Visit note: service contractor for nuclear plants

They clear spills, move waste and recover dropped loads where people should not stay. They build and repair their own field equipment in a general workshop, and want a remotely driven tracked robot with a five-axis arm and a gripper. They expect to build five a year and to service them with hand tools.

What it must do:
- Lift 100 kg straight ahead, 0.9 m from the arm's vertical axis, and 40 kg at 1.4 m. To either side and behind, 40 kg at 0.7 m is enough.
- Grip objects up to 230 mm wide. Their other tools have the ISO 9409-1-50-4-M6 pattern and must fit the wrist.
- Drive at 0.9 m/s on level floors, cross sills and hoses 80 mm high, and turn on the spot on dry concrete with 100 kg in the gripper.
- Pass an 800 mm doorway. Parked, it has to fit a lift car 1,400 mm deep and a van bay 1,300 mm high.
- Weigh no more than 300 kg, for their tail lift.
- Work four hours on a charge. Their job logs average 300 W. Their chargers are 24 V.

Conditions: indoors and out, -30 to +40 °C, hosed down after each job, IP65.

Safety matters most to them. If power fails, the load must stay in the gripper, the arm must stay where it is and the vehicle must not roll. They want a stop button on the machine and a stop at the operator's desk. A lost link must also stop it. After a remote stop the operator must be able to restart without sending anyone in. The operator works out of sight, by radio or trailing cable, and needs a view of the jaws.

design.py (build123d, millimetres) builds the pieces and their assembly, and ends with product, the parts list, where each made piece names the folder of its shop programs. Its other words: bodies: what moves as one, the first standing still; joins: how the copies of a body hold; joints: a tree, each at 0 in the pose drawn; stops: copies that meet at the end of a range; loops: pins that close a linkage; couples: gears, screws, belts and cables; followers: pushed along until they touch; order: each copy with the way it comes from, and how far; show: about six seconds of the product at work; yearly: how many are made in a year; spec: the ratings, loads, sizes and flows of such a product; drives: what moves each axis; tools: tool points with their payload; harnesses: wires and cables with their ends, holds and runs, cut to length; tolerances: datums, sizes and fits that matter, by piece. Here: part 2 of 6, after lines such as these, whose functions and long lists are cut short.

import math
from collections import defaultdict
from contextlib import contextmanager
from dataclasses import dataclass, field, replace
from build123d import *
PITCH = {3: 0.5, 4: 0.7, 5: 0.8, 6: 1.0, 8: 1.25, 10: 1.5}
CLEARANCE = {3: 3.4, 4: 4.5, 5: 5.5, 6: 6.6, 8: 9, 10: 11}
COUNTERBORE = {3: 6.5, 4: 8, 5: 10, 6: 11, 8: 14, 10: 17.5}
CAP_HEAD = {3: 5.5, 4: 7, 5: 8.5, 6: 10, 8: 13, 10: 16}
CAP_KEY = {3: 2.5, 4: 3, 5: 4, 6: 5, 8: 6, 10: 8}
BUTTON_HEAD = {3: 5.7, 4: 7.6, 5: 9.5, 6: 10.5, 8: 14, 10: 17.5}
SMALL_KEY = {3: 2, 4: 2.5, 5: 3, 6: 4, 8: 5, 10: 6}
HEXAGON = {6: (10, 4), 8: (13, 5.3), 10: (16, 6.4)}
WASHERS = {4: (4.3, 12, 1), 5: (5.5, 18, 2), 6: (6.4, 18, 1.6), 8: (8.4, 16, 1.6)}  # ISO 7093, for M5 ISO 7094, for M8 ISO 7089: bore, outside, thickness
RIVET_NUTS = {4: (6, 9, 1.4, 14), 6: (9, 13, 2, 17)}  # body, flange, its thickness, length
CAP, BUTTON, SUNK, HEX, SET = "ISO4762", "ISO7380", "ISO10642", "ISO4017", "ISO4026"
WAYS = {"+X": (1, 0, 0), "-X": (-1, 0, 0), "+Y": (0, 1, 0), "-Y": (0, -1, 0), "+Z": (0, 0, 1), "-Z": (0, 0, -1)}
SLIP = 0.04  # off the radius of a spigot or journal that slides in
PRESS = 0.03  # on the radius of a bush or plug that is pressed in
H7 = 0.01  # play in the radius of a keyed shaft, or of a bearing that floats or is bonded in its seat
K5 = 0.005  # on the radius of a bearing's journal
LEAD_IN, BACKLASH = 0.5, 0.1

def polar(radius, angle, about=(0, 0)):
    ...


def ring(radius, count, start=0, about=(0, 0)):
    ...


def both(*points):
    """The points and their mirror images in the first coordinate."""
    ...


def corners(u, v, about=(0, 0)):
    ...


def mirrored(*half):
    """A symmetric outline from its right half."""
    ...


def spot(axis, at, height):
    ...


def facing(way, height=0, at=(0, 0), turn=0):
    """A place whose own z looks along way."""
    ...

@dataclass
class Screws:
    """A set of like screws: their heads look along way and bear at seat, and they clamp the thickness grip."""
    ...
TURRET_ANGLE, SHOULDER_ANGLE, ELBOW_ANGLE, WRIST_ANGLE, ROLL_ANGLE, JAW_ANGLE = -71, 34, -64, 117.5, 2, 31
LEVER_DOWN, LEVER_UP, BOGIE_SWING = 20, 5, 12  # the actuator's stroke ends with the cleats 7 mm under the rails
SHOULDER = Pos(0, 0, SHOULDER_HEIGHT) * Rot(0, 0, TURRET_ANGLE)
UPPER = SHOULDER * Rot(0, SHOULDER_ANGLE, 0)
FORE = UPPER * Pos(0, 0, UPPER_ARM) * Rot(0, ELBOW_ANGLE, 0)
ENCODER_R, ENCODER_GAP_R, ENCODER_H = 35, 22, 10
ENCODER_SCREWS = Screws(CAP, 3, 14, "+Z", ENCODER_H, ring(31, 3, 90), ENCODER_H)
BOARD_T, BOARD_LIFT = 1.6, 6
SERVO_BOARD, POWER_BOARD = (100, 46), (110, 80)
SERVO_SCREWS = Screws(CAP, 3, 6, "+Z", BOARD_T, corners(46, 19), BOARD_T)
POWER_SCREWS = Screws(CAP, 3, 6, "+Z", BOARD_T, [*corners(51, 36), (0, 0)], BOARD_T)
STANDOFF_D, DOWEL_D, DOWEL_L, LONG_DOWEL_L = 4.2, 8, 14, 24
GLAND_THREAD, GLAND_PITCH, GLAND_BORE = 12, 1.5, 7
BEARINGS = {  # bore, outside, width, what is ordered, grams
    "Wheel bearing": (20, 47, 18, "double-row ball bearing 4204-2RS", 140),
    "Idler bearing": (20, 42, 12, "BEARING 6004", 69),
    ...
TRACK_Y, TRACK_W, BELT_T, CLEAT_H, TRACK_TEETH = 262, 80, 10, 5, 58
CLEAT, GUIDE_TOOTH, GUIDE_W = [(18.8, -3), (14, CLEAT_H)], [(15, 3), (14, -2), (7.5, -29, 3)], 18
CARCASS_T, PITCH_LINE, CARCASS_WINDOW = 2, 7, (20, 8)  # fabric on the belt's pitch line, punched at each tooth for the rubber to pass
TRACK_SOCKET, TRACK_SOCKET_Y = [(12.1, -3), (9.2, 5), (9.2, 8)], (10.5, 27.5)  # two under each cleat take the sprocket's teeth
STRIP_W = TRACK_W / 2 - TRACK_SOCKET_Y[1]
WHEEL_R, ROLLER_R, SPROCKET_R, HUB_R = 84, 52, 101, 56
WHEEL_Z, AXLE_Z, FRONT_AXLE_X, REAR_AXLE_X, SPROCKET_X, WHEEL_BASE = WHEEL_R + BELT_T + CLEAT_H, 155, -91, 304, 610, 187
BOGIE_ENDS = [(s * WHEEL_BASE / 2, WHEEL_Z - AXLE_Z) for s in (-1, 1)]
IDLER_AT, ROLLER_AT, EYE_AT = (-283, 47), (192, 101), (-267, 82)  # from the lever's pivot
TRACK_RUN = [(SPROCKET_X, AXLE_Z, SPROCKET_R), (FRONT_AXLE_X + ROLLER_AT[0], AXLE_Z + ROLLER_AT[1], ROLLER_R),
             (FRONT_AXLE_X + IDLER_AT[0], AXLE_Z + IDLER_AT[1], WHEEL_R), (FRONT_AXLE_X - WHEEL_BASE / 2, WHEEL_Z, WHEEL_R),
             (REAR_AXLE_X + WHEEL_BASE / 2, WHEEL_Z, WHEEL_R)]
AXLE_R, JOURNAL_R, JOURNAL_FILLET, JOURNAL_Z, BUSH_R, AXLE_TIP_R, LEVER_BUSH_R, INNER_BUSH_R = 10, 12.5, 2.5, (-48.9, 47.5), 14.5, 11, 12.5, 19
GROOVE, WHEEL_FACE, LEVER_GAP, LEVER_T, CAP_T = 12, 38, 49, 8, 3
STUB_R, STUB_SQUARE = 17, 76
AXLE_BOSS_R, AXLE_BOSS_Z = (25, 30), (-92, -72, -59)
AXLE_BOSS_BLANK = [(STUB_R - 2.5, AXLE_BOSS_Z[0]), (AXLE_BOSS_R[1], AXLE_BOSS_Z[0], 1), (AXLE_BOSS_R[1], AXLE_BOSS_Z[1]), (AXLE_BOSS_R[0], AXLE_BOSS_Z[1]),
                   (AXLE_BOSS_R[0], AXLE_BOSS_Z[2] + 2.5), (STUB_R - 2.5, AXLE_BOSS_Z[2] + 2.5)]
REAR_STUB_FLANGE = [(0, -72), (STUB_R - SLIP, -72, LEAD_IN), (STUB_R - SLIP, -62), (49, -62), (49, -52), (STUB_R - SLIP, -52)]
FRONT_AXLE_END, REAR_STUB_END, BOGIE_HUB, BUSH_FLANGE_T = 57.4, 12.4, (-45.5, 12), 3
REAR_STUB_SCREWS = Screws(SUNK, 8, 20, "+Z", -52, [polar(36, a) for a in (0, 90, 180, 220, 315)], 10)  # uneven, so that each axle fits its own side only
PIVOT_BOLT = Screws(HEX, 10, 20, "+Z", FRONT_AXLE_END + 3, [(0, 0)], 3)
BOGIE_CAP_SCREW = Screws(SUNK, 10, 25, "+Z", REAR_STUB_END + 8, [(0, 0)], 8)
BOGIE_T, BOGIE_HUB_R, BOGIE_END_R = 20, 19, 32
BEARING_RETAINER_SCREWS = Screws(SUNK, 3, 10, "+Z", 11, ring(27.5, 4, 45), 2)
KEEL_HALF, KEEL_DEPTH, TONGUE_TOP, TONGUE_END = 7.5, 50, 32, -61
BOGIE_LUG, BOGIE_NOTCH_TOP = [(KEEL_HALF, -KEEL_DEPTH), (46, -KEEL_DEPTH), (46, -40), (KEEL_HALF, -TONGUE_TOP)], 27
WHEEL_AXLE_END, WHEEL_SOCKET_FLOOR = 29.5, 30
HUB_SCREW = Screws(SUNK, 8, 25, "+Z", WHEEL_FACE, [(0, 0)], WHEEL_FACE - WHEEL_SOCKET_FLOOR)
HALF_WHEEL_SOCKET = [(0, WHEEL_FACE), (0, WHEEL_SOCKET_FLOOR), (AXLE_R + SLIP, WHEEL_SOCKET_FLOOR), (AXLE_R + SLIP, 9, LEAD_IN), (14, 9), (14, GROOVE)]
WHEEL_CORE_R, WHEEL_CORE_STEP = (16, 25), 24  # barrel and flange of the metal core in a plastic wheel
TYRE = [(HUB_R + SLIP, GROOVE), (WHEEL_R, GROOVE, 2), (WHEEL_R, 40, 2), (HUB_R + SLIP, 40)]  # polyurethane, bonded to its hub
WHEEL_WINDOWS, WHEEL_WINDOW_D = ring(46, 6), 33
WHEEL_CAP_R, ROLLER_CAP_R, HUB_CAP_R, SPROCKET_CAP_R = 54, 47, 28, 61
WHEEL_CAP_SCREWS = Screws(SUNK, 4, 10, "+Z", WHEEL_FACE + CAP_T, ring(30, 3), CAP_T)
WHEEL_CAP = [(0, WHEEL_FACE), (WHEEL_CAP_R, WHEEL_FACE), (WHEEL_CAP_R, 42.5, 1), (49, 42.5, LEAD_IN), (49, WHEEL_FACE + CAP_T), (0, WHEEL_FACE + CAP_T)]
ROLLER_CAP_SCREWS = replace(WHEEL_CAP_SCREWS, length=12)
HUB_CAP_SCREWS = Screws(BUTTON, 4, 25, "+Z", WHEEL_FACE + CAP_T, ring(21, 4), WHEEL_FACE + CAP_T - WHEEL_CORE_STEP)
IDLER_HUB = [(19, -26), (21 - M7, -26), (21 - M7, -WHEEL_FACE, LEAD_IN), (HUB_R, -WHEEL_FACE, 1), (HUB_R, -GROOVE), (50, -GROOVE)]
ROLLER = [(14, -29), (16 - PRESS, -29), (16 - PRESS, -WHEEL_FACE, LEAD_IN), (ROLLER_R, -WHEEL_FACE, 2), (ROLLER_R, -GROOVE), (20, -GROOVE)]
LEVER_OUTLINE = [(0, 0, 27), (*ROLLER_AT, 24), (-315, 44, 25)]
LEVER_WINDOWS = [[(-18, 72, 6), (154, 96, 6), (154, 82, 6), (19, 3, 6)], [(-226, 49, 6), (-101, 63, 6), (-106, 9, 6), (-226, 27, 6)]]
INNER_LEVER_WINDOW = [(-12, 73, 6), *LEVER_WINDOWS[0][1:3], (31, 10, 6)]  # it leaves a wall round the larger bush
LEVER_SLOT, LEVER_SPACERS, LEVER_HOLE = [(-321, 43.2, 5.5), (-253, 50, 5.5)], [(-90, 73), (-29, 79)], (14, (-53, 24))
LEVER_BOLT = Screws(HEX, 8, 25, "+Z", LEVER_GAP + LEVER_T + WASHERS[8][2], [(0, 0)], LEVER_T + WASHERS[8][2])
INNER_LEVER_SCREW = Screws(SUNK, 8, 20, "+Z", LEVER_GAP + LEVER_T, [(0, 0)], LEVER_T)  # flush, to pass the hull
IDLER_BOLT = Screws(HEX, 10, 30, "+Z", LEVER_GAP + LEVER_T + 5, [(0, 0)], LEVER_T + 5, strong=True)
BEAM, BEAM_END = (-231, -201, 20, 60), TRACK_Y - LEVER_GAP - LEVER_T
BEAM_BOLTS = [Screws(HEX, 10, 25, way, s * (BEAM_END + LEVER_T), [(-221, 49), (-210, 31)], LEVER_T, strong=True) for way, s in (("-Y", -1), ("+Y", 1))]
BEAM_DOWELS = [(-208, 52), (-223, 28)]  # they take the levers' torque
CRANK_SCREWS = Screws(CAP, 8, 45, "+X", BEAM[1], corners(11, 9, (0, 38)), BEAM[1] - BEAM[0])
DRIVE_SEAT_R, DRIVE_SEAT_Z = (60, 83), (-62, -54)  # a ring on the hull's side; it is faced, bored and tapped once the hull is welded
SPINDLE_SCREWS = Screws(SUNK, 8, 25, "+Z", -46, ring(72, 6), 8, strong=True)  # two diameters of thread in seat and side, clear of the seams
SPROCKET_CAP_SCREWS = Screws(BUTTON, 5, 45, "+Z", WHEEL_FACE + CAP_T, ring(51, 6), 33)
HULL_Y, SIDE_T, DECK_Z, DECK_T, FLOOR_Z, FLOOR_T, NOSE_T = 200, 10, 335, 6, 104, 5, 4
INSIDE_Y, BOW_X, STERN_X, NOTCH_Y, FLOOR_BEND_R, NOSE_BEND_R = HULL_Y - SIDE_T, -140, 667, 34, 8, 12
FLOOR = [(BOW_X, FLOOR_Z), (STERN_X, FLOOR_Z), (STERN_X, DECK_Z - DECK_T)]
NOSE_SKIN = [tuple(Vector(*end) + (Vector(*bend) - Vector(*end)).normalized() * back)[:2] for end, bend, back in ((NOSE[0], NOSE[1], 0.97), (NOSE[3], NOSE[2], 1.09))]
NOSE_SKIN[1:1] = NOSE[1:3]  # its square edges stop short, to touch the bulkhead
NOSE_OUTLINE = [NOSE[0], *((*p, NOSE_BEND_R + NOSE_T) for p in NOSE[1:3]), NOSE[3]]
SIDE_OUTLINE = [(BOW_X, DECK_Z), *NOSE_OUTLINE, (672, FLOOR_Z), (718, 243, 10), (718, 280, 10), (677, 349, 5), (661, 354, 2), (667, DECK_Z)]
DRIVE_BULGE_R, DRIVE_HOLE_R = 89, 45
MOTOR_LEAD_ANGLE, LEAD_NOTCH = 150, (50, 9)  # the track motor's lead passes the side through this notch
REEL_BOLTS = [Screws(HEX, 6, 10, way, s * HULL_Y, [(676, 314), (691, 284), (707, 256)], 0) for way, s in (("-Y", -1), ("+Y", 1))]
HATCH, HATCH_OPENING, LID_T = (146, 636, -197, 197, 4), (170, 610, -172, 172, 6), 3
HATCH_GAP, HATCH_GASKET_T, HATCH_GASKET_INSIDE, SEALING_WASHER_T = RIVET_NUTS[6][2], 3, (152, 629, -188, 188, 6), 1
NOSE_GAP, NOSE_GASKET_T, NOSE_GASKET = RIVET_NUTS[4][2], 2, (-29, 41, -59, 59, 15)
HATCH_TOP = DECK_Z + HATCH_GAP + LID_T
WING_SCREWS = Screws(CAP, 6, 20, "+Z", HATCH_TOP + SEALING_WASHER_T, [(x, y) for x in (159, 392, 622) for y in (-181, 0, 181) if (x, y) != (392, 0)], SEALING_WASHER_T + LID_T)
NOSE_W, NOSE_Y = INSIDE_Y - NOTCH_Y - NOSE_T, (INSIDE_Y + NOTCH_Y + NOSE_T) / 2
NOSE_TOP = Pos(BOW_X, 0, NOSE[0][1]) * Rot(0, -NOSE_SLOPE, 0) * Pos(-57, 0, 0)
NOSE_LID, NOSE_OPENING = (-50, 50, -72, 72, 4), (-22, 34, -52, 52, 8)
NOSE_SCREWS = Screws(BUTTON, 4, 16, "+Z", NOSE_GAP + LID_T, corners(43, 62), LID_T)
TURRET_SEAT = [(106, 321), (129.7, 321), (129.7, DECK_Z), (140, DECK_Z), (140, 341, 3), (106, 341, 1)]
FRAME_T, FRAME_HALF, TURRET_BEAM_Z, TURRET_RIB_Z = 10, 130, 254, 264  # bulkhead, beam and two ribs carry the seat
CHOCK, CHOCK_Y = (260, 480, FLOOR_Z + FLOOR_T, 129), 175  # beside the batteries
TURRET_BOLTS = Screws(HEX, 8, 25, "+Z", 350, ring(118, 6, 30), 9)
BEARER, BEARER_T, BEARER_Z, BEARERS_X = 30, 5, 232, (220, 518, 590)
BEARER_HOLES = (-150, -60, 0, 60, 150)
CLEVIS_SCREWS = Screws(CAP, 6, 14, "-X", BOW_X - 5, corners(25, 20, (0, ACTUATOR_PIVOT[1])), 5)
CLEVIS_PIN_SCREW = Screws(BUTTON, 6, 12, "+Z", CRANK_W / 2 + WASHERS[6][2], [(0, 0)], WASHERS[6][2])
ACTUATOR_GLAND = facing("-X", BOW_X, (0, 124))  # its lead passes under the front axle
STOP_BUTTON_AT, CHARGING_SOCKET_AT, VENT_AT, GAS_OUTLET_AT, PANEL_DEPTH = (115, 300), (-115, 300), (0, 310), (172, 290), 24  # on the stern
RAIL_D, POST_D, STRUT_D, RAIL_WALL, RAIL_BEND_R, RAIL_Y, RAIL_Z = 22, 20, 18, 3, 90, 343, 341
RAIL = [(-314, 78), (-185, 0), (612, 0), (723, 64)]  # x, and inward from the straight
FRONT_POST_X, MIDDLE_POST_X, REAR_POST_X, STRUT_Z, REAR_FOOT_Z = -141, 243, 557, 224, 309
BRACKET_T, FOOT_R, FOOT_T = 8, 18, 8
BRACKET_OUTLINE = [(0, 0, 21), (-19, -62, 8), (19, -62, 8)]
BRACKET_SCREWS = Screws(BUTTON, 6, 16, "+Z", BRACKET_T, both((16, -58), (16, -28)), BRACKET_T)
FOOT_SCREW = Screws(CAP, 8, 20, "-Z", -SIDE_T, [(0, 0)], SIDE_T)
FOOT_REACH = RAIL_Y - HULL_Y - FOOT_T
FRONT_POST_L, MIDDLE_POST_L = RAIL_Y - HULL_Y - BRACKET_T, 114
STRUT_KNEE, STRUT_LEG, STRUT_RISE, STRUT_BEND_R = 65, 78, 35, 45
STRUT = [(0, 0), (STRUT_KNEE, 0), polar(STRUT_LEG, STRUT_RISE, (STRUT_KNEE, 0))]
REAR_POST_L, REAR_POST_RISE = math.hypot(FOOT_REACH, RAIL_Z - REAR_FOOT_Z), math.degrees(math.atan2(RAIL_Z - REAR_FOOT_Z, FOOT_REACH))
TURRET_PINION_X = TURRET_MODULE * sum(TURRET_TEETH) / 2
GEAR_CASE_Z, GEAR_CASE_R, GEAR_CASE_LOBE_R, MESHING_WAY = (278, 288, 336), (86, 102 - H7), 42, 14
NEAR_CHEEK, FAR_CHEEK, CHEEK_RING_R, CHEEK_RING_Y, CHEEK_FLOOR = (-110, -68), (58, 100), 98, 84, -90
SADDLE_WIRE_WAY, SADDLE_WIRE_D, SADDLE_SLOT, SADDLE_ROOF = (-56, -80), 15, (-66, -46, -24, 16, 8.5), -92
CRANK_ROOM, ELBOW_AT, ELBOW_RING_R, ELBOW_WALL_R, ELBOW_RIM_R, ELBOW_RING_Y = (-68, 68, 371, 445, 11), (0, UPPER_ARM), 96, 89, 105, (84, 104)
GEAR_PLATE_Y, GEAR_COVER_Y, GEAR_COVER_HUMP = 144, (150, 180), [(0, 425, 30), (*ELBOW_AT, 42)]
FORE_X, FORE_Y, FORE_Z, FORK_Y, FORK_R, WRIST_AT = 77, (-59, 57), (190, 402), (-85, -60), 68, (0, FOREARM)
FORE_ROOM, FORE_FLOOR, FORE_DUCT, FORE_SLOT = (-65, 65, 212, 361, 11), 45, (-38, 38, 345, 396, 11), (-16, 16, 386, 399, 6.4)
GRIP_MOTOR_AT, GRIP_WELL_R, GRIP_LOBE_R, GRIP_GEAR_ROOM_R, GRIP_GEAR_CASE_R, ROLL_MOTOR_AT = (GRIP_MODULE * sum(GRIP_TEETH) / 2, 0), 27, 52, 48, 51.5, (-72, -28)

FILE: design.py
# The gripper's flange runs in a bearing of its own, which the wrist's face clamps on the reducer's rim
ROLL_REDUCER_Z, ROLL_BEARING_Z, ROLL_FLANGE_Z, ROLL_FLANGE_R = 64, (71, 84), 74.3, 38
ROLL_JOURNAL_R, ROLL_SEAT_R = (d / 2 for d in BEARINGS["Roll bearing"][:2])
ROLL_REDUCER_SCREWS = Screws(SUNK, 4, 16, "+Z", 7, ring(44.8, 12, 6)[:6] + ring(44.8, 12, 6)[8:], 7, strong=True)  # the belt passes where two are left out
ROLL_FLANGE_SCREWS = Screws(CAP, 5, 20, "+Z", ROLL_BEARING_Z[1], ring(28, 8, 22.5), 10, strong=True)
SLIP_RING_SCREWS = Screws(CAP, 3, 10, "+Z", 3, corners(*polar(59, 30)), 3)
SLIP_RING, SLIP_RING_H, SLIP_RING_DISC = (42, 52, 54), 11.5, (4.5, 7)  # radii of hub, disc and case; the disc has two tracks on each face
SLIP_RING_WIRE_WAY, WRIST_WIRE_D, WRIST_WIRE_Z, ROLL_WIRE_Z = (-76, 2.5), 14, 15, 0
WRIST_ROOM = (-41, 48, -47, 47, 11)
WRIST_BUSHES = {"Roll lead grommet": (5.5, facing("+X", WRIST_ROOM[0], (ROLL_MOTOR_AT[1], ROLL_WIRE_Z))),  # bore and place: each grips its lead, clear of the belt
                "Camera feed grommet": (3.3, facing("+X", WRIST_ROOM[0], (SLIP_RING_WIRE_WAY[1], WRIST_WIRE_Z)))}
ROLL_PULLEYS, ROLL_BELT_W, ROLL_BELT_Z, ROLL_INPUT = (8.2, 21.1), 9, 37, (24, 3)  # HTD 3M, 18 and 45 teeth

# ---- Gripper: z from the wrist axis, the jaws move along x
PALM, PALM_Y, PLATE_T, LINK_Y = (-58, 58, 99, 125), 27, 5, 26.7
PALM_SCREWS = Screws(CAP, 6, 20, "+Z", 109, ring(25, 4, 45), 10, strong=True)  # flange to ISO 9409-1-50-4-M6
PALM_PILOT_R, PALM_PIN, PALM_PIN_AT = 15.75, (6, 30), (25, 0)
GRIPPER_PLATE = mirrored((55, 100, 6), (136, 180, 13), (32, 264, 6))
INNER_PIVOT, PIVOT_GAP, LINK_L, CRANK_L, PULL_L, NUT_PIN_X, PIN_D, PULL_PIN_D = (86, 177), 31, 128, 42, 45, 28, 10, 8
CRANK_LEAD = 22  # the crank is bent back so far from square, which evens out the grip: after friction, 1.7 kN a jaw or more at every width
CRANK_PIN, CRANK_ANGLE = polar(CRANK_L, 180 + CRANK_LEAD), JAW_ANGLE - CRANK_LEAD
PULL_OFFSET = INNER_PIVOT[0] - CRANK_L * math.cos(math.radians(CRANK_ANGLE)) - NUT_PIN_X
GRIP_STROKE = 50.4  # of the nut, from open to shut
LINK_R, PULL_R, PULL_Y, CRANK_HALF = 11, 8.5, 5.8, 18
PRONG, PRONG_T = [(0, 110), (-11, 110), (-11, 99, 6.5), (-86, 23), (-82, 19), (-11, 85, 4.2), (-11, 66), (0, 66)], 5
NOSE_BLOCK, THRUST_W, SCREW_SEAL = (-19, 19, 246, 264), BEARINGS["Thrust bearing"][2], (6 - H7, 11.1, 105, 112)
COLLAR_SEAL, SEAL_BOSS_R, SEALING_DISC = (9, 16.1, 125.5, 132.5), 19, (6 + H7, 15.5, 245.7, 246)  # they close the thrust bearings toward the links
NOSE_DOWEL_AT = (0, 255)  # two dowels take the screw's thrust
NUT_BLOCK, NUT_NECK, SCREW_D, SCREW_PITCH, SCREW_THREAD = (-37, 37, -10, 10, 6), (10.4, -24), 16, 2, (148, SEALING_DISC[2])  # Tr 16 x 2 to ISO 2904
GRIP_SCREW = [(0, -68), (5 - H7, -68, LEAD_IN), (5 - H7, -57), (6 - H7, -57, LEAD_IN), (6 - H7, 112), (6 + K5, 114), (6 + K5, 125), (9, 125, LEAD_IN), (9, 142), (6.5, 142),
              (6.5, SCREW_THREAD[0]), (8, SCREW_THREAD[0]), (8, SCREW_THREAD[1]), (6 + K5, SCREW_THREAD[1]), (6 + K5, 256, LEAD_IN), (0, 256)]
# A collar on the thread's end takes the grip's thrust to the nose bearing, and sets both bearings' play
THRUST_COLLAR_R, THRUST_COLLAR_Z, THRUST_COLLAR_FLATS = 13, (SEALING_DISC[2] - 8, SEALING_DISC[2]), 22
COLLAR_SCREW = Screws(SET, 4, 5, "+X", THRUST_COLLAR_R, [(0, sum(THRUST_COLLAR_Z) / 2)], 0)
PLATE_SCREWS = [Screws(BUTTON, 8, 16, "-Y", -PALM_Y - PLATE_T, both((33, 113)), PLATE_T), Screws(CAP, 5, 16, "-Y", -PALM_Y - PLATE_T, both((50, 114)), PLATE_T)]
STAY_SCREWS = Screws(CAP, 6, 14, "-Y", -PALM_Y - PLATE_T, both((87, 149)), PLATE_T)
NOSE_BLOCK_SCREWS = Screws(BUTTON, 4, 12, "-Y", -PALM_Y - PLATE_T, both((14, 255)), PLATE_T)
PIN_SCREW = replace(CLEVIS_PIN_SCREW, seat=PALM_Y + PLATE_T + WASHERS[6][2])
PULL_PIN_SCREW = Screws(BUTTON, 4, 8, "+Z", CRANK_HALF + WASHERS[4][2], [(0, 0)], WASHERS[4][2])
FINGER = [(-15, -12, 10), (44, -12, 10), (44, 6, 10), (2, 108), (-9, 141), (-21, 141), (-21, 110), (-15, 110)]
FINGER_PLAN, FINGER_POCKET, FINGER_FLOOR, FINGER_FORK = mirrored((32, -12), (32, 108), (18, 141)), mirrored((24, 24, 7), (20, 100, 7)), -8, 14
PAD_X, PAD_Z, PAD_TOOTH_H, PAD_GROOVES = (-21, -15), (15, 108), 1.9, [17.5 + 4 * k for k in range(23)]
PAD_SCREWS = Screws(BUTTON, 5, 12, "+X", FINGER_FLOOR, [(0, 41), (0, 81)], 7)
CAMERA_Y, CAMERA_Z = -53, (176, 240)
CAMERA_SCREWS = Screws(SUNK, 4, 10, "+Y", -PALM_Y, [(0, 195), (0, 228)], PLATE_T)
CAMERA_SOCKET = facing("-Y", -PALM_Y - PLATE_T, (0, 112))
SOCKET_SCREWS = Screws(CAP, 3, 6, "+Z", 2, both((14, 0)), 2)

# ---- Batteries, trays and control gear
BATTERY, BATTERY_X, BATTERY_Y, TERMINALS = (260, 168, 180), 370, 85, [(108, -55), (108, 55)]
BATTERY_Z = FLOOR_Z + FLOOR_T
GAS_PORT = (0, 172)  # across and up each end of a battery; the port that is not used is plugged
TERMINAL_BOLTS = Screws(HEX, 6, 12, "+Z", BATTERY[2] + 6.5, TERMINALS, 2.5, locked=False)  # their spring washers and rubber boots are left out
TRAY_Z = BEARER_Z + LID_T
STRAP = (210, 530, -18, 18, 6)
STRAP_SCREWS = Screws(CAP, 6, 70, "+Z", BATTERY_Z + BATTERY[2] + 6, [(x, 0) for x in BEARERS_X[:2]], 6)
FRONT_TRAY, REAR_TRAY = (146, 235, -168, 168, 5), (505, 655, -168, 168, 5)
FRONT_TRAY_SCREWS = Screws(BUTTON, 6, 10, "+Z", TRAY_Z, [(BEARERS_X[0], y) for y in BEARER_HOLES if y], LID_T)
REAR_TRAY_SCREWS = Screws(BUTTON, 6, 10, "+Z", TRAY_Z, [(BEARERS_X[1], -150), (BEARERS_X[1], 150), (BEARERS_X[2], -60), (BEARERS_X[2], 60)], LID_T)
HULL_SERVOS = {"levers": Pos(182, -112, TRAY_Z + BOARD_LIFT - 1) * Rot(0, 0, 90), "turret": Pos(182, 112, TRAY_Z + BOARD_LIFT - 1) * Rot(0, 0, 90)}
POWER_BOARD_AT = Pos(590, -118, TRAY_Z + BOARD_LIFT - 1)
STANDOFF_L, MOTOR_LEAD_HOLE, TRAY_GROMMET = LID_T + BOARD_LIFT - 1, (549, 59), (17, 22, 4)
TRAY_UNITS = {  # length, width, height, place, what is ordered, grams
    "Controller": (76, 60, 30, Pos(178, 0, TRAY_Z) * Rot(0, 0, 90), "vehicle computer 24 V 15 W with CAN, modem, video switch, tilt and damp sensors, and a safety relay for the remote stop", 350),
    "Traction amplifier": (96, 90, 28, Pos(592, 0, TRAY_Z), "two-channel brushless amplifier 24 V 2 x 60 A, 120 A peak, battery current limited to 65 A, with CAN, safe torque-off, brake outputs and encoder inputs", 500),
    "Contactor": (64, 44, 40, Pos(586, 96, TRAY_Z), "two-pole DC contactor 100 A, coil 24 V with suppressor", 450),
    "Main fuse": (64, 42, 20, Pos(586, 144, TRAY_Z), "two-way fuse block with bolt-down fuses of 70 A and 20 A", 120),
}

# ---- Deck box
DECK_BOX_AT, DECK_BOX, DECK_BOX_H = Pos(511, 138, HATCH_TOP), (-60, 60, -38, 38, 4), 33
DECK_BOX_ROOM = [(-56, -24, 4.5), (-46, -34, 4.5), (46, -34, 4.5), (56, -24, 4.5), (56, 14, 4.5), (36, 34, 4.5), (-36, 34, 4.5), (-56, 14, 4.5)]
DECK_BOX_SCREWS = Screws(BUTTON, 4, 10, "-Z", -LID_T, both((55, -33), (54, 27)), LID_T)
LAMPS = [facing("+Z", DECK_BOX_H - 4, at) for at in ((-25, 0), (28, 0))]
TOGGLE_AT, START_AT, TETHER_GLAND = facing("-X", -60, (8, 15)), facing("-X", -60, (-14, 15), 90), facing("+X", 60, (-12, 14))
DECK_BOX_WAY = (-36, 40, -22, 18, 8)  # through the hatch
BOX_SOCKETS = [facing("+Y", 38, (x, 15)) for x in (-22, 22)]

# ---- Tie mounts: the body, the piece that each is stuck to, its frame, its place (wires run along its x) and the way it comes in
TIE_MOUNT, TIE_MOUNT_H = 19, 4
WALL_TIE_X, WALL_TIE_Z = {"rear": 525, "middle": 412, "front": 275}, {"arm": 270, "hull": 292, "control": 314}
TIES = {
    **{f"{name} {where}": ("hull", "Hull side-1", Location(), facing("+Y", -INSIDE_Y, (x, z)), [(0, 40, 0), (0, 0, 100)])
       for name, z in WALL_TIE_Z.items() for where, x in WALL_TIE_X.items()},
    "floor": ("hull", "Hull floor-1", Location(), facing("+Z", BATTERY_Z, (0, -55), 90), [(0, 0, 2), (300, 0, 0), (0, 0, 300)]),
    "bow": ("hull", "Hull floor-1", Location(), facing("+Z", BATTERY_Z, (-20, -125)), [(0, 0, 2), (300, 0, 0), (0, 0, 300)]),
    "gear case": ("hull", "Turret gear case-1", Location(), facing("-Z", GEAR_CASE_Z[0], (18, 72), -40), "-Z"),
    "saddle": ("turret", "Saddle-1", SHOULDER, facing("-Z", SADDLE_ROOF, (-27, -4)), "-Z"),
    "cheek": ("turret", "Bearing cheek-1", SHOULDER, facing("-Y", CHEEK_FLOOR, (-48, -22), 90), "-Y"),
    "crank": ("upper arm", "Crank housing-1", UPPER, facing("+Z", CRANK_ROOM[2], (-34, -38)), "-Y"),
    "web": ("upper arm", "Crank housing-1", UPPER, facing("+Z", CRANK_ROOM[2], (45, 85), 100), "+Y"),
    "gear plate": ("upper arm", "Gear plate-1", UPPER, facing("+Y", GEAR_PLATE_Y, (12, 520), 90), "+Y"),
    "neck": ("forearm", "Forearm box-1", FORE, facing("+X", FORE_ROOM[0], (-6, 234)), "-Y"),
    "fork": ("forearm", "Forearm box-1", FORE, facing("-Y", FORK_Y[1] - 5, (0, 480), 90), "-Y"),
}


# ======== Sketches and features ========


def outline(points):
    """A face from corners; a third number rounds that corner."""
    edges, ends = [], []
    for before, here, after in zip([points[-1], *points], points, [*points[1:], points[0]]):
        p = Vector(*here[:2])
        if len(here) < 3:
            ends.append((p, p))
            continue
        a, b = (Vector(*before[:2]) - p).normalized(), (Vector(*after[:2]) - p).normalized()
        half = math.acos(a.dot(b)) / 2
        leg = here[2] / math.tan(half)
        ends.append((p + a * leg, p + b * leg))
        edges.append(Edge.make_three_point_arc(p + a * leg, p + (a + b).normalized() * here[2] * (1 / math.sin(half) - 1), p + b * leg))
    edges += [Edge.make_line(a[1], b[0]) for a, b in zip(ends, [*ends[1:], ends[0]]) if (a[1] - b[0]).length > 1e-6]
    return upward(edges)


def upward(edges):
    face = Face(Wire.combine(edges, 1e-5)[0])
    return face if face.normal_at().Z > 0 else -face


def disc(radius, at=(0, 0)):
    return Face(Wire.make_circle(radius, Plane((*at, 0))))


def oblong(u0, u1, v0, v1, radius=0):
    return outline([(u, v, radius) if radius else (u, v) for u, v in ((u0, v0), (u1, v0), (u1, v1), (u0, v1))])


def hexagon(across):
    return outline(ring(across / math.sqrt(3), 6))


def tangents(circles):
    """For a string wound anticlockwise round circles (u, v, radius): the angles at which it meets and leaves each."""
    leave = [math.degrees(math.atan2(b[1] - a[1], b[0] - a[0]) - math.acos((a[2] - b[2]) / math.dist(a[:2], b[:2])))
             for a, b in zip(circles, [*circles[1:], circles[0]])]
    return [(a, a + (b - a) % 360) for a, b in zip([leave[-1], *leave], leave)]


def wrapped(circles, grow=0):
    """The face inside that string; a radius of 0 is a corner."""
    circles = [(u, v, r + grow) for u, v, r in circles]
    arcs = [[polar(c[2], t, c) for t in (a, (a + b) / 2, b)] for c, (a, b) in zip(circles, tangents(circles))]
    lines = [Edge.make_line(a[2], b[0]) for a, b in zip(arcs, [*arcs[1:], arcs[0]])]
    return upward(lines + [Edge.make_three_point_arc(*arc) for arc, c in zip(arcs, circles) if c[2]])


def blended(radius, first, *others):
    """Faces joined into one, with the cutter's radius in the hollow corners."""
    face = first.fuse(*others).clean().faces()[0]
    hollow = [v for v in face.vertices() if sum(face.is_inside((*p, 0)) for p in ring(0.2, 36, 1, (v.X, v.Y))) > 19]
    return face.fillet_2d(radius, hollow)


def folded(points, thickness, radius):
    """The edge of a bent sheet whose outside runs anticlockwise through points."""
    normals = [Vector(a[1] - b[1], b[0] - a[0]).normalized() for a, b in zip(points, points[1:])]
    inside = [Vector(*p) + (m + n) * (thickness / (1 + m.dot(n))) for p, m, n in zip(points, [normals[0], *normals], [*normals, normals[-1]])]
    inside = [(p.X, p.Y) for p in inside[::-1]]
    return outline([points[0], *((*p, radius + thickness) for p in points[1:-1]), points[-1], inside[0], *((*p, radius) for p in inside[1:-1]), inside[-1]])


def spur(module, teeth):
    """Involute teeth of 20 degrees, the first on +x."""
    pitch, angle = module * teeth / 2, math.radians(20)
    base, root, tip = pitch * math.cos(angle), pitch - 1.25 * module, pitch + module
    foot = max(base, root)
    radii = [foot + (tip - foot) * f for f in (0, 0.12, 0.35, 0.65, 1)]
    rolls = [math.acos(base / r) for r in radii]
    halves = [math.degrees((math.pi * module / 2 - BACKLASH) / (2 * pitch) + math.tan(angle) - angle - math.tan(a) + a) for a in rolls]
    edges = []
    for k in range(teeth):
        mid, step = 360 * k / teeth, 360 / teeth
        for s in (-1, 1):
            edges.append(Edge.make_spline([Vector(*polar(r, mid + s * h)) for r, h in zip(radii, halves)]))
            if foot > root:
                edges.append(Edge.make_line(polar(root, mid + s * halves[0]), polar(foot, mid + s * halves[0])))
        edges.append(Edge.make_three_point_arc(*(polar(tip, mid + s * halves[-1]) for s in (-1, 0, 1))))
        edges.append(Edge.make_three_point_arc(*(polar(root, mid + a) for a in (halves[0], step / 2, step - halves[0]))))
    return upward(edges)


def pad(sketch, axis, start, end, mode=Mode.ADD):
    plane = {"X": Plane.YZ, "Y": Plane.XZ, "Z": Plane.XY}[axis]
    extrude(Pos(spot(axis, (0, 0), start)) * plane.location * sketch, end - start, dir=WAYS["+" + axis], mode=mode)


def pocket(sketch, axis, start, end):
    pad(sketch, axis, start, end, Mode.SUBTRACT)


def section(profile):
    """Half the section of a turned profile, with its chamfers."""
    points = []
    for before, here, after in zip([profile[-1], *profile], profile, [*profile[1:], profile[0]]):
        p = Vector(here[0], 0, here[1])
        points += [p + (Vector(q[0], 0, q[1]) - p).normalized() * here[2] for q in (before, after)] if len(here) > 2 else [p]
    return Face(Wire.make_polygon(points))


def turned(profile, axis="Z", at=(0, 0), mode=Mode.ADD):
    revolve(facing("+" + axis, 0, at) * section(profile), Axis(spot(axis, at, 0), WAYS["+" + axis]), mode=mode)


def sleeve(inner, outer, start, end, chamfer=0):
    """The profile of a plain ring or, with no bore, a plain pin."""
    edge = (chamfer,) if chamfer else ()
    return [(inner, start), (outer, start, *edge), (outer, end, *edge), (inner, end)]


def seat(radius, axis, mouth, floor, at=(0, 0)):
    """A bore with a lead-in at its mouth."""
    inward = math.copysign(LEAD_IN, floor - mouth)
    turned([(0, mouth), (radius + LEAD_IN, mouth), (radius, mouth + inward), (radius, floor), (0, floor)], axis, at, Mode.SUBTRACT)


def holes(profile, places):
    with Locations(*places):
        add(Solid.revolve(section(profile), 360, Axis.Z), mode=Mode.SUBTRACT)


def drilled(d, axis, start, end, points):
    holes(sleeve(0, d / 2, start, end), [facing("+" + axis, 0, p) for p in points])


def cleared(screws, sunk=0):
    """Clearance holes for a set of screws, countersunk for their heads or counterbored sunk deep."""
    r = CLEARANCE[screws.d] / 2
    if screws.kind == SUNK:
        mouth = [(0, 0), (1.12 * screws.d, 0), (r, r - 1.12 * screws.d)]
    elif sunk:
        mouth = [(0, sunk), (COUNTERBORE[screws.d] / 2, sunk), (COUNTERBORE[screws.d] / 2, 0), (r, 0)]
    else:
        mouth = [(0, 0), (r, 0)]
    holes([*mouth, (r, -screws.grip), (0, -screws.grip)], screws.places)


def tapped(screws, through=0):
    """Tapped holes for a set of screws: through a wall of that thickness, or blind with room for the tap."""
    r, pitch, top = screws.d / 2, PITCH[screws.d], -screws.grip
    end = -screws.length - 2 * pitch
    blind = [(0, top), (r, top), (r, end), (r - pitch / 2, end), (r - pitch / 2, end - 2 * pitch), (0, end - 2 * pitch - 0.36 * (r - pitch / 2))]
    holes(sleeve(0, r, top - through, top) if through else blind, screws.places)


def dowel_holes(places):
    """Blind reamed holes under the places, for half a long dowel."""
    holes(sleeve(0, DOWEL_D / 2, -LONG_DOWEL_L / 2 - 2, 0), places)


def key_top(d, width):
    """How far a DIN 6885 key stands from the axis of its shaft."""
    return d / 2 + 0.4 * width


def keyed_bore(d, width, start, end):
    seat(d / 2, "Z", start, end)
    pocket(oblong(0, key_top(d, width) + 0.2, -width / 2, width / 2), "Z", start, end)


def keyed_shaft(d, width, start, end, key_ends):
    turned(sleeve(0, d / 2 - H7, start, end, LEAD_IN))
    pad(oblong(0, key_top(d, width), H7 - width / 2, width / 2 - H7), "Z", *key_ends)


# ======== Standard parts and bought units ========


def make_screw(kind, d, length):
    r, tip = d / 2, [(d / 2, -length, min(0.12 * d, 0.6)), (0, -length)]
    with BuildPart() as screw:
        if kind == CAP:
            turned([(0, d), (CAP_HEAD[d] / 2, d, d / 10), (CAP_HEAD[d] / 2, 0), (r, 0), *tip])
            pocket(hexagon(CAP_KEY[d]), "Z", 0.45 * d, d)
        elif kind == BUTTON:
            turned([(0, 0.55 * d), (0.45 * d, 0.55 * d), (0.4 * BUTTON_HEAD[d], 0.35 * d), (BUTTON_HEAD[d] / 2, 0.08 * d), (BUTTON_HEAD[d] / 2, 0), (r, 0), *tip])
            pocket(hexagon(SMALL_KEY[d]), "Z", 0.22 * d, d)
        elif kind == SUNK:
            turned([(0, 0), (1.12 * d, 0), (r, -0.62 * d), *tip])
            pocket(hexagon(SMALL_KEY[d]), "Z", -0.44 * d, 0)
        elif kind == SET:
            turned([(0, 0), (r, 0), *tip])
            pocket(hexagon(d / 2), "Z", -0.5 * d, 0)
        else:
            turned([(0, 0), (r, 0), *tip])
            pad(hexagon(HEXAGON[d][0]), "Z", 0, HEXAGON[d][1])
    return screw.part


def make_round(profile):
    with BuildPart() as piece:
        turned(profile)
    return piece.part


def make_washer(d):
    bore, outside, thickness = WASHERS[d]
    return make_round(sleeve(bore / 2, outside / 2, 0, thickness))


def make_rivet_nut(d):
    """With a closed end. The bulge that setting raises behind the sheet is left out"""
    body, flange, flange_t, length = RIVET_NUTS[d]
    return make_round([(0, -length), (body / 2, -length, 1), (body / 2, 0), (flange / 2, 0), (flange / 2, flange_t), (d / 2, flange_t), (d / 2, 1.5 - length), (0, 1.5 - length)])


def make_grommet(bore, hole, length):
    """A flanged rubber bush, drawn as it is before its hole squeezes it."""
    r = hole / 2 + 0.07 * (hole - bore)
    return make_round([(bore / 2, -length), (r, -length, 0.5), (r, 0), (r + 1.5, 0), (r + 1.5, 1.5, 0.5), (bore / 2, 1.5, 0.5)])


def make_nut(d, height):
    with BuildPart() as nut:
        pad(hexagon(HEXAGON[d][0]) - disc(d / 2), "Z", 0, height)
    return nut.part


def make_bearing_ring(name, outer):
    bore, outside, width = BEARINGS[name][:3]
    split = bore / 2 + 0.16 * (outside - bore)
    return make_round(sleeve(split + 0.1, outside / 2, 0, width, 0.3) if outer else sleeve(bore / 2, split, 0, width))


def shaft_pocket(motor):
    r, end = motor.shaft[0] / 2 + 0.05, -motor.gearhead[1] / 2
    return [(0, end), (r + 1.5, end), (r + 1.5, end + 1.6), (r, end + 1.6)]


def make_gearmotor(motor, screw_holes=tapped):
    (head_d, head_l), (body_d, length), (pilot_d, pilot_l), bore = motor.gearhead, motor.overall, motor.pilot, shaft_pocket(motor)[-1][0]
    with BuildPart() as case:
        turned([(bore, pilot_l), (pilot_d / 2 - SLIP, pilot_l, 0.3), (pilot_d / 2 - SLIP, 0), (head_d / 2, 0, 0.5), (head_d / 2, -head_l),
                (body_d / 2, -head_l), (body_d / 2, -length, 2), (0, -length), *shaft_pocket(motor)])
        screw_holes(motor.screws)
    return case.part


def make_gearmotor_shaft(motor):
    (d, length), end = motor.shaft, 0.1 - motor.gearhead[1] / 2
    with BuildPart() as shaft:
        keyed_shaft(*motor.keyed, end, length, (length - 1 - motor.key[1], length - 1))
        pad(disc(d / 2 + 1.5), "Z", end, end + 1.4)
    return shaft.part


def make_encoder_stator():
    with BuildPart() as stator:
        turned(sleeve(ENCODER_GAP_R + 0.3, ENCODER_R, 0, ENCODER_H, 0.5))
        cleared(ENCODER_SCREWS)
    return stator.part


def make_gland(bore=GLAND_BORE):
    """bore: of its seal, drawn down on the cable."""
    with BuildPart() as gland:
        turned([(bore / 2, -8), (6, -8), (6, 5.5), (8.4, 5.5), (8.4, 16), (6, 22), (bore / 2, 22)])
        pad(hexagon(15) - disc(5), "Z", 0, 3.5)
    return gland.part


def bare_board(size, screws):
    with BuildPart() as board:
        pad(oblong(-size[0] / 2, size[0] / 2, -size[1] / 2, size[1] / 2), "Z", 0, BOARD_T)
        drilled(3.2, "Z", 0, BOARD_T, screws.points)
    return board.part


def make_servo_board():
    return bare_board(SERVO_BOARD, SERVO_SCREWS)


def make_power_board():
    return bare_board(POWER_BOARD, POWER_SCREWS)


# ======== Hull ========


def beside(side, x, z, y=TRACK_Y, turn=0):
    """A place on the near (-1) or far (1) side whose own z looks outward."""
    return facing("+Y" if side > 0 else "-Y", side * y, (x, z), turn)


def make_hull_side():
    """Drawn as the far one; all its holes go through, so it serves on both sides."""
    with BuildPart() as side:
        pad(outline(SIDE_OUTLINE) + disc(DRIVE_BULGE_R, (SPROCKET_X, AXLE_Z)), "Y", INSIDE_Y, HULL_Y)
        notch = wrapped([(0, 0, LEAD_NOTCH[1]), (*polar(LEAD_NOTCH[0], MOTOR_LEAD_ANGLE), LEAD_NOTCH[1])])
        pocket(Pos(SPROCKET_X, AXLE_Z) * blended(3, disc(DRIVE_HOLE_R), notch), "Y", INSIDE_Y, HULL_Y)
        for x, radius in ((FRONT_AXLE_X, AXLE_BOSS_R[0]), (REAR_AXLE_X, STUB_R)):
            pocket(disc(radius + 0.2, (x, AXLE_Z)), "Y", INSIDE_Y, HULL_Y)
        for x, screws in ((SPROCKET_X, SPINDLE_SCREWS), (REAR_AXLE_X, REAR_STUB_SCREWS)):
            drilled(screws.d, "Y", INSIDE_Y, HULL_Y, [(x + u, AXLE_Z + v) for u, v in screws.points])
        tapped(BRACKET_SCREWS.at(beside(1, FRONT_POST_X, RAIL_Z, HULL_Y)), SIDE_T)
        for x, z in ((MIDDLE_POST_X, STRUT_Z), (REAR_POST_X, REAR_FOOT_Z)):
            cleared(FOOT_SCREW.at(beside(1, x, z, HULL_Y)))
        tapped(REEL_BOLTS[1], SIDE_T)
    return side.part

def make_axle_boss():
    back, _, face = AXLE_BOSS_Z
    with BuildPart() as boss:
        turned(AXLE_BOSS_BLANK)
        pocket(disc(AXLE_BOSS_R[1]), "Z", face, 0)
        seat(STUB_R, "Z", face, back)
    return boss.part


def make_drive_seat():
    with BuildPart() as piece:
        turned(sleeve(0, DRIVE_SEAT_R[1], *DRIVE_SEAT_Z))
        seat(DRIVE_SEAT_R[0], "Z", *DRIVE_SEAT_Z[::-1])
        tapped(SPINDLE_SCREWS, DRIVE_SEAT_Z[1] - DRIVE_SEAT_Z[0])
    return piece.part


def make_hull_floor():
    with BuildPart() as floor:
        pad(folded(FLOOR, FLOOR_T, FLOOR_BEND_R), "Y", -INSIDE_Y, INSIDE_Y)
        drilled(22.5, "X", STERN_X - FLOOR_T, STERN_X, [STOP_BUTTON_AT, CHARGING_SOCKET_AT])
        drilled(GLAND_THREAD, "X", STERN_X - FLOOR_T, STERN_X, [VENT_AT, GAS_OUTLET_AT])
    return floor.part


def make_bulkhead():
    with BuildPart() as bulkhead:
        pad(oblong(-INSIDE_Y, INSIDE_Y, FLOOR_Z + FLOOR_T, DECK_Z - DECK_T), "X", BOW_X, BOW_X + FRAME_T)
        for y in (-NOSE_Y, NOSE_Y):
            pocket(oblong(y - 45, y + 45, 145, TURRET_BEAM_Z, 20), "X", BOW_X, BOW_X + FRAME_T)  # ways into the nose boxes
        tapped(CLEVIS_SCREWS, FRAME_T)
        holes(sleeve(0, GLAND_THREAD / 2, -FRAME_T, 0), [ACTUATOR_GLAND])
    return bulkhead.part


def frame_plate(sketch, axis):
    with BuildPart() as plate:
        pad(sketch, axis, -FRAME_T / 2, FRAME_T / 2)
    return plate.part


def make_turret_beam():
    return frame_plate(oblong(-INSIDE_Y, INSIDE_Y, TURRET_BEAM_Z, DECK_Z - DECK_T), "X")


def make_turret_rib():
    return frame_plate(oblong(-FRAME_HALF, FRAME_HALF, TURRET_RIB_Z, DECK_Z - DECK_T), "Y")


def make_battery_chock():
    return frame_plate(oblong(*CHOCK), "Y")


def make_deck():
    with BuildPart() as deck:
        pad(oblong(BOW_X, STERN_X, -INSIDE_Y, INSIDE_Y) - oblong(*HATCH_OPENING) - disc(TURRET_SEAT[1][0] + 0.3), "Z", DECK_Z - DECK_T, DECK_Z)
        drilled(RIVET_NUTS[6][0], "Z", DECK_Z - DECK_T, DECK_Z, WING_SCREWS.points)
    return deck.part


def make_turret_seat():
    with BuildPart() as piece:
        turned(TURRET_SEAT)
        pocket(disc(GEAR_CASE_LOBE_R + 1, (TURRET_PINION_X, 0)), "Z", TURRET_SEAT[0][1], TURRET_SEAT[-1][1])  # the turret's motor passes here
        tapped(TURRET_BOLTS, 20)
    return piece.part


def make_nose_skin():
    with BuildPart() as skin:
        pad(folded(NOSE_SKIN, NOSE_T, NOSE_BEND_R), "Y", -NOSE_W / 2, NOSE_W / 2)
        extrude(NOSE_TOP * oblong(*NOSE_OPENING), -NOSE_T, mode=Mode.SUBTRACT)
        holes(sleeve(0, RIVET_NUTS[4][0] / 2, -NOSE_T, 0), [NOSE_TOP * Pos(*p) for p in NOSE_SCREWS.points])
    return skin.part


def make_nose_wall():
    with BuildPart() as wall:
        pad(outline(NOSE_OUTLINE), "Y", -NOSE_T / 2, NOSE_T / 2)
    return wall.part


def make_bearer():
    """An angle across the hull that carries a tray and fences the batteries."""
    with BuildPart() as bearer:
        pad(oblong(-BEARER / 2, BEARER / 2, -BEARER, 0) - oblong(-BEARER, BEARER / 2 - BEARER_T, -BEARER, -BEARER_T), "Y", -INSIDE_Y, INSIDE_Y)
        drilled(6, "Z", -BEARER_T, 0, [(0, y) for y in BEARER_HOLES])
    return bearer.part


def flat_cover(sketch, *screw_sets):
    """A sheet under the heads of the first set of screws, as thick as they grip."""
    first = screw_sets[0]
    with BuildPart() as cover:
        pad(sketch, first.way[1], *sorted((first.seat, first.seat - first.grip * sum(WAYS[first.way]))))
        for screws in screw_sets:
            cleared(screws)
    return cover.part


def make_hatch_gasket():
    with BuildPart() as gasket:
        pad(oblong(*HATCH) - oblong(*HATCH_GASKET_INSIDE), "Z", DECK_Z, DECK_Z + HATCH_GASKET_T)
    return gasket.part


def make_nose_gasket():
    with BuildPart() as gasket:
        pad(oblong(*NOSE_GASKET) - oblong(*NOSE_OPENING), "Z", 0, NOSE_GASKET_T)
    return gasket.part


def make_nose_lid():
    return flat_cover(oblong(*NOSE_LID), NOSE_SCREWS)


def make_wing_screw():
    with BuildPart() as screw:
        turned([(0, 9), (4.5, 9), (6, 0), (3, 0), (3, -WING_SCREWS.length, 0.6), (0, -WING_SCREWS.length)])
        pad(outline(mirrored((4, 3), (15, 7, 2), (15, 13, 2), (3, 9.5))), "Y", -1.5, 1.5)
    return screw.part


# ======== Rails ========


def bent_tube(points, d, radius):
    with BuildPart() as tube:
        with BuildLine() as path:
            FilletPolyline(*points, radius=radius)
        with BuildSketch(Plane(path.line @ 0, z_dir=path.line % 0)):
            Circle(d / 2)
            Circle(d / 2 - RAIL_WALL, mode=Mode.SUBTRACT)
        sweep(path=path.line)
    return tube.part


def make_rail():
    return bent_tube(RAIL, RAIL_D, RAIL_BEND_R)


def coped_tube(d, length, mate_d, mitre=0):
    """A tube along x whose far end is coped to a tube along z."""
    with BuildPart() as tube:
        turned(sleeve(d / 2 - RAIL_WALL, d / 2, -d, length), "X")
        split(bisect_by=Plane((0, 0, 0), z_dir=(*polar(1, -mitre), 0)))
        pocket(disc(mate_d / 2, (length, 0)), "Z", -d, d)
    return tube.part


def make_front_post():
    return coped_tube(POST_D, FRONT_POST_L, RAIL_D)


def make_middle_post():
    return coped_tube(POST_D, MIDDLE_POST_L, RAIL_D)


def make_rail_strut():
    tube = bent_tube(STRUT, STRUT_D, STRUT_BEND_R)
    with BuildPart() as strut:
        add(tube)
        pocket(disc(POST_D / 2, (FOOT_REACH, 0)), "Y", 0, MIDDLE_POST_L)
    return strut.part


def make_rear_post():
    return coped_tube(POST_D, REAR_POST_L, RAIL_D, REAR_POST_RISE)


def make_rail_bracket():
    return flat_cover(wrapped(BRACKET_OUTLINE) - disc(2.5), BRACKET_SCREWS)


def make_rail_foot():
    return make_round([(4, 0), (FOOT_R, 0), (FOOT_R, FOOT_T, 3), (4, FOOT_T)])


def tube_plug(d):
    spigot, head = d / 2 - RAIL_WALL - 0.2, d / 2 + 0.5
    return make_round([(0, -10), (spigot, -10, LEAD_IN), (spigot, 0), (head, 0), (head, 4, 1.5), (0, 4)])


def make_rail_plug():
    return tube_plug(RAIL_D)


def make_post_plug():
    return tube_plug(POST_D)


# ======== Running gear ========


def track_stations():
    """The places of the track's teeth, evenly spaced along its pitch line from the back of the sprocket; y points outward."""
    angles, legs = tangents(TRACK_RUN), []
    for k, (wheel, (meet, leave)) in enumerate(zip(TRACK_RUN, angles)):
        following = TRACK_RUN[(k + 1) % len(TRACK_RUN)]
        legs.append((math.radians(leave - meet) * (wheel[2] + PITCH_LINE), wheel, wheel, meet, leave))
        legs.append((math.dist(polar(wheel[2], leave, wheel), polar(following[2], leave, following)), wheel, following, leave, leave))
    length, places = sum(leg[0] for leg in legs), []
    for k in range(TRACK_TEETH):
        run = (length * k / TRACK_TEETH + math.radians(-angles[0][0] % 360) * (SPROCKET_R + PITCH_LINE)) % length
        for span, a, b, start, end in legs:
            if run <= span:
                u, v, r = (p + (q - p) * run / span for p, q in zip(a, b))
                angle = start + (end - start) * run / span
                places.append(Pos(*polar(r, angle, (u, v))) * Rot(0, 0, angle - 90))
                break
            run -= span
    return places


def make_track_carcass():
    length, width = CARCASS_WINDOW
    with BuildPart() as carcass:
        pad(wrapped(TRACK_RUN, PITCH_LINE + CARCASS_T / 2) - wrapped(TRACK_RUN, PITCH_LINE - CARCASS_T / 2), "Y", -TRACK_W / 2, TRACK_W / 2)
        pocket(Sketch([at * oblong(-length / 2, length / 2, 0, BELT_T) for at in track_stations()]), "Y", -width / 2, width / 2)
    return carcass.part


def whole_track():
    stations = track_stations()
    cleats = [at * Pos(0, BELT_T) * outline(mirrored(*CLEAT)) for at in stations]
    teeth = [at * outline(mirrored(*GUIDE_TOOTH)) for at in stations]
    inside = wrapped(TRACK_RUN, PITCH_LINE - CARCASS_T / 2)
    sockets = Sketch([at * outline(mirrored(*TRACK_SOCKET)) for at in stations]) & inside
    with BuildPart() as track:
        pad(wrapped(TRACK_RUN, BELT_T) + cleats - wrapped(TRACK_RUN) - oblong(-500, 800, -10, 0), "Y", -TRACK_W / 2, TRACK_W / 2)
        pad(Sketch(teeth), "Y", -GUIDE_W / 2, GUIDE_W / 2)
        for side in (1, -1):
            pocket(sockets, "Y", *sorted(side * y for y in TRACK_SOCKET_Y))
            pocket(inside, "Y", *sorted(side * y for y in (TRACK_SOCKET_Y[1], TRACK_W / 2)))
    return track.part


def make_running_strip():
    """Bonded inside each edge of the moulded track, it closes the sockets and gives the wheels a smooth path."""
    with BuildPart() as strip:
        pad(wrapped(TRACK_RUN, PITCH_LINE - CARCASS_T / 2) - wrapped(TRACK_RUN), "Y", -STRIP_W / 2, STRIP_W / 2)
    return strip.part


def make_track():
    """Cured on its carcass, which carries the pull: it stretches 0.5% a kN, and so follows the 0.6% by which the lowered idlers lengthen its way."""
    whole, carcass = whole_track(), make_track_carcass()
    with BuildPart() as track:
        add(whole)
        add(carcass, mode=Mode.SUBTRACT)
    return track.part


def round_journals(axle, *heights):
    """Fillets where the journals meet their shoulders."""
    fillet([edge for edge in axle.edges().filter_by(GeomType.CIRCLE)
            if abs(edge.radius - JOURNAL_R) < 0.1 and any(abs(edge.arc_center.Z - z) < 0.1 for z in heights)], JOURNAL_FILLET)


def make_front_axle():
    shoulder, tip, end = (TRACK_Y + z for z in (*JOURNAL_Z, FRONT_AXLE_END))
    blank = ended_axle([(STUB_R - SLIP, shoulder, LEAD_IN), (JOURNAL_R - SLIP, shoulder), (JOURNAL_R - SLIP, tip, LEAD_IN), (AXLE_TIP_R - SLIP, tip),
                        (AXLE_TIP_R - SLIP, end, LEAD_IN), (0, end)], PIVOT_BOLT.at(Pos(0, 0, TRACK_Y)))
    with BuildPart() as axle:
        add(blank)
        round_journals(axle, shoulder, -shoulder)
    return axle.part


def tongue_sweep():
    """The room in which the near rear bogie's tongue swings."""
    level = [(KEEL_HALF, -KEEL_DEPTH - 10), (KEEL_HALF, -BOGIE_NOTCH_TOP)]
    swung = [tuple((Rot(0, 0, -BOGIE_SWING) * Pos(-u, v)).position)[:2] for u, v in level]
    return outline([level[0], (*level[1], 3.5), (*swung[1], 3.5), swung[0]])


def make_bogie_lug():
    with BuildPart() as lug:
        pad(outline(BOGIE_LUG), "Z", -SIDE_T / 2, SIDE_T / 2)
    return lug.part


def make_rear_stub_axle():
    corner, shoulder = STUB_SQUARE / math.sqrt(2), JOURNAL_Z[0]
    with BuildPart() as axle:
        turned([*REAR_STUB_FLANGE, (STUB_R - SLIP, shoulder, LEAD_IN), (JOURNAL_R - SLIP, shoulder), (JOURNAL_R - SLIP, REAR_STUB_END, LEAD_IN), (0, REAR_STUB_END)])
        round_journals(axle, shoulder)
        pad(outline(mirrored((corner, -corner), (corner, 0), (0, corner))) - tongue_sweep(), "Z", REAR_STUB_FLANGE[0][1], REAR_STUB_END, Mode.INTERSECT)
        cleared(REAR_STUB_SCREWS)
        tapped(BOGIE_CAP_SCREW)
    return axle.part


def other_hand(piece, plane):
    with BuildPart() as twin:
        add(piece)
        mirror(about=plane, mode=Mode.REPLACE)
    return twin.part


def make_right_rear_stub_axle():
    return other_hand(make_rear_stub_axle(), Plane.YZ)


def make_bogie():
    arms = [wrapped([(0, 0, BOGIE_HUB_R), (*end, BOGIE_END_R)]) for end in BOGIE_ENDS]
    keel, web = oblong(-KEEL_HALF, KEEL_HALF, -KEEL_DEPTH, 0), outline(mirrored((0, 0), (KEEL_DEPTH, -KEEL_DEPTH)))
    with BuildPart() as bogie:
        pad(blended(20, *arms, web), "Z", -BOGIE_T / 2 - 1, BOGIE_T / 2 - 1)
        pad(blended(10.5, disc(BOGIE_HUB_R), keel), "Z", BOGIE_HUB[0], 0)
        pad(disc(BOGIE_HUB_R), "Z", *BOGIE_HUB)
        pad(oblong(-KEEL_HALF, KEEL_HALF, -KEEL_DEPTH, -TONGUE_TOP), "Z", TONGUE_END, BOGIE_HUB[0])
        seat(BUSH_R, "Z", BOGIE_HUB[1], BOGIE_HUB[0])
        for end in BOGIE_ENDS:
            seat(BEARINGS["Wheel bearing"][1] / 2 + H7, "Z", 9, -9, end)
            pocket(disc(20, end), "Z", -BOGIE_T, 0)
            tapped(BEARING_RETAINER_SCREWS.at(Pos(*end)))
    return bogie.part


def make_bearing_retainer():
    return flat_cover(disc(BOGIE_END_R) - disc(20), BEARING_RETAINER_SCREWS)


def make_bogie_bush():
    """This bush and the levers' are reamed again once they are pressed in."""
    (back, front), r = BOGIE_HUB, BUSH_R + PRESS
    face = back - BUSH_FLANGE_T
    return make_round([(JOURNAL_R, face, JOURNAL_FILLET), (BOGIE_HUB_R, face, LEAD_IN), (BOGIE_HUB_R, back), (r, back), (r, front, LEAD_IN), (JOURNAL_R, front)])


def make_lever_bush():
    return make_round(sleeve(AXLE_TIP_R, LEVER_BUSH_R + PRESS, -LEVER_T / 2, LEVER_T / 2, LEAD_IN))


def make_inner_lever_bush():
    """Its flange runs against the axle's boss."""
    half, r = LEVER_T / 2, INNER_BUSH_R + PRESS
    return make_round([(STUB_R, -half - 1.5, 0.3), (23, -half - 1.5), (23, -half), (r, -half), (r, half, LEAD_IN), (STUB_R, half)])


def make_axle_sleeve():
    return make_round(sleeve(JOURNAL_R + 0.1, 15, BOGIE_HUB[1] + 0.3, LEVER_GAP - 0.3, LEAD_IN))


def make_pivot_washer():
    return make_round([(5.5, 0), (13.5, 0), (13.5, 3, 1), (5.5, 3)])


def make_bogie_cap():
    with BuildPart() as cap:
        turned(sleeve(0, 16, REAR_STUB_END, BOGIE_CAP_SCREW.seat, 1))
        cleared(BOGIE_CAP_SCREW)
    return cap.part


def ended_axle(profile, screw):
    """An axle that is alike at both ends, from half its profile, and tapped there."""
    with BuildPart() as axle:
        turned([*profile, *((p[0], -p[1], *p[2:]) for p in profile[::-1])])
        tapped(screw)
        tapped(screw.at(Rot(180, 0, 0)))
    return axle.part


def make_wheel_axle():
    return ended_axle([(AXLE_R + K5, WHEEL_AXLE_END, LEAD_IN), (0, WHEEL_AXLE_END)], HUB_SCREW)


def make_idler_axle():
    return ended_axle([(12.5, 26), (AXLE_R + K5, 26), (AXLE_R + K5, LEVER_GAP, LEAD_IN), (0, LEVER_GAP)], IDLER_BOLT)


def make_roller_axle():
    return ended_axle([(9.5, 29), (7.5 + K5, 29), (7.5 + K5, LEVER_GAP, LEAD_IN), (0, LEVER_GAP)], LEVER_BOLT)


def make_lever_spacer():
    return ended_axle([(9, LEVER_GAP, LEAD_IN), (0, LEVER_GAP)], LEVER_BOLT)


def make_wheel_hub():
    with BuildPart() as hub:
        turned([*HALF_WHEEL_SOCKET, (HUB_R, GROOVE, 1), (HUB_R, WHEEL_FACE, 1)])
        cleared(HUB_SCREW)
        tapped(WHEEL_CAP_SCREWS)
    return hub.part


def make_tyre():
    return make_round(TYRE)


def make_wheel_core():
    """The axle's screw clamps through this metal alone, and the hub cap lands on its barrel"""
    barrel, flange = (r + PRESS for r in WHEEL_CORE_R)
    with BuildPart() as core:
        turned([*HALF_WHEEL_SOCKET, (flange, GROOVE), (flange, WHEEL_CORE_STEP, LEAD_IN), (barrel, WHEEL_CORE_STEP), (barrel, WHEEL_FACE, LEAD_IN)])
        cleared(HUB_SCREW)
        tapped(HUB_CAP_SCREWS, WHEEL_CORE_STEP - GROOVE)
    return core.part


def make_perforated_wheel():
    barrel, flange = WHEEL_CORE_R
    with BuildPart() as wheel:
        turned([(barrel, WHEEL_FACE), (barrel, WHEEL_CORE_STEP), (flange, WHEEL_CORE_STEP), (flange, GROOVE, LEAD_IN), (WHEEL_R, GROOVE, 2), (WHEEL_R, WHEEL_FACE, 3)])
        drilled(WHEEL_WINDOW_D, "Z", GROOVE, WHEEL_FACE, WHEEL_WINDOWS)
        cleared(HUB_CAP_SCREWS)
    return wheel.part


def make_wheel_cap():
    return screwed_round(WHEEL_CAP, "Z", WHEEL_CAP_SCREWS)


def make_idler_cap():
    return flat_cover(disc(WHEEL_CAP_R) - disc(15), WHEEL_CAP_SCREWS)


def make_roller_cap():
    return flat_cover(disc(ROLLER_CAP_R) - disc(12), ROLLER_CAP_SCREWS)


def make_hub_cap():
    return flat_cover(disc(HUB_CAP_R), replace(HUB_CAP_SCREWS, grip=CAP_T))


def make_sprocket_cap():
    return flat_cover(disc(SPROCKET_CAP_R), replace(SPROCKET_CAP_SCREWS, grip=CAP_T))


def make_idler_hub():
    return ended_axle(IDLER_HUB, WHEEL_CAP_SCREWS)


def make_roller():
    return ended_axle(ROLLER, ROLLER_CAP_SCREWS)


def lever_plate(windows):
    pad(wrapped(LEVER_OUTLINE) - [wrapped(LEVER_SLOT), disc(*LEVER_HOLE), *map(outline, windows)], "Y", -LEVER_T / 2, LEVER_T / 2)


def make_outer_lever():
    half = LEVER_T / 2
    with BuildPart() as plate:
        lever_plate(LEVER_WINDOWS)
        drilled(2 * LEVER_BUSH_R, "Y", -half, half, [(0, 0)])
        drilled(CLEARANCE[8], "Y", -half, half, [*LEVER_SPACERS, ROLLER_AT])
    return plate.part


def make_inner_lever():
    half = LEVER_T / 2
    with BuildPart() as plate:
        lever_plate([INNER_LEVER_WINDOW])
        seat(INNER_BUSH_R, "Y", half, -half)
        cleared(replace(INNER_LEVER_SCREW, way="+Y", seat=half, points=[*LEVER_SPACERS, ROLLER_AT]))
        drilled(CLEARANCE[10], "Y", -half, half, BEAM_BOLTS[0].points)
        drilled(DOWEL_D, "Y", -half, half, BEAM_DOWELS)
    return plate.part


def make_right_inner_lever():
    return other_hand(make_inner_lever(), Plane.XZ)


def make_lever_beam():
    with BuildPart() as beam:
        pad(oblong(*BEAM), "Y", -BEAM_END, BEAM_END)
        cleared(CRANK_SCREWS)
        for bolts, side in zip(BEAM_BOLTS, (-1, 1)):
            tapped(bolts)
            holes([(0, 0), (DOWEL_D / 2, 0), (DOWEL_D / 2, -10), (0, -12.4)], [facing(bolts.way, side * BEAM_END, at) for at in BEAM_DOWELS])
    return beam.part
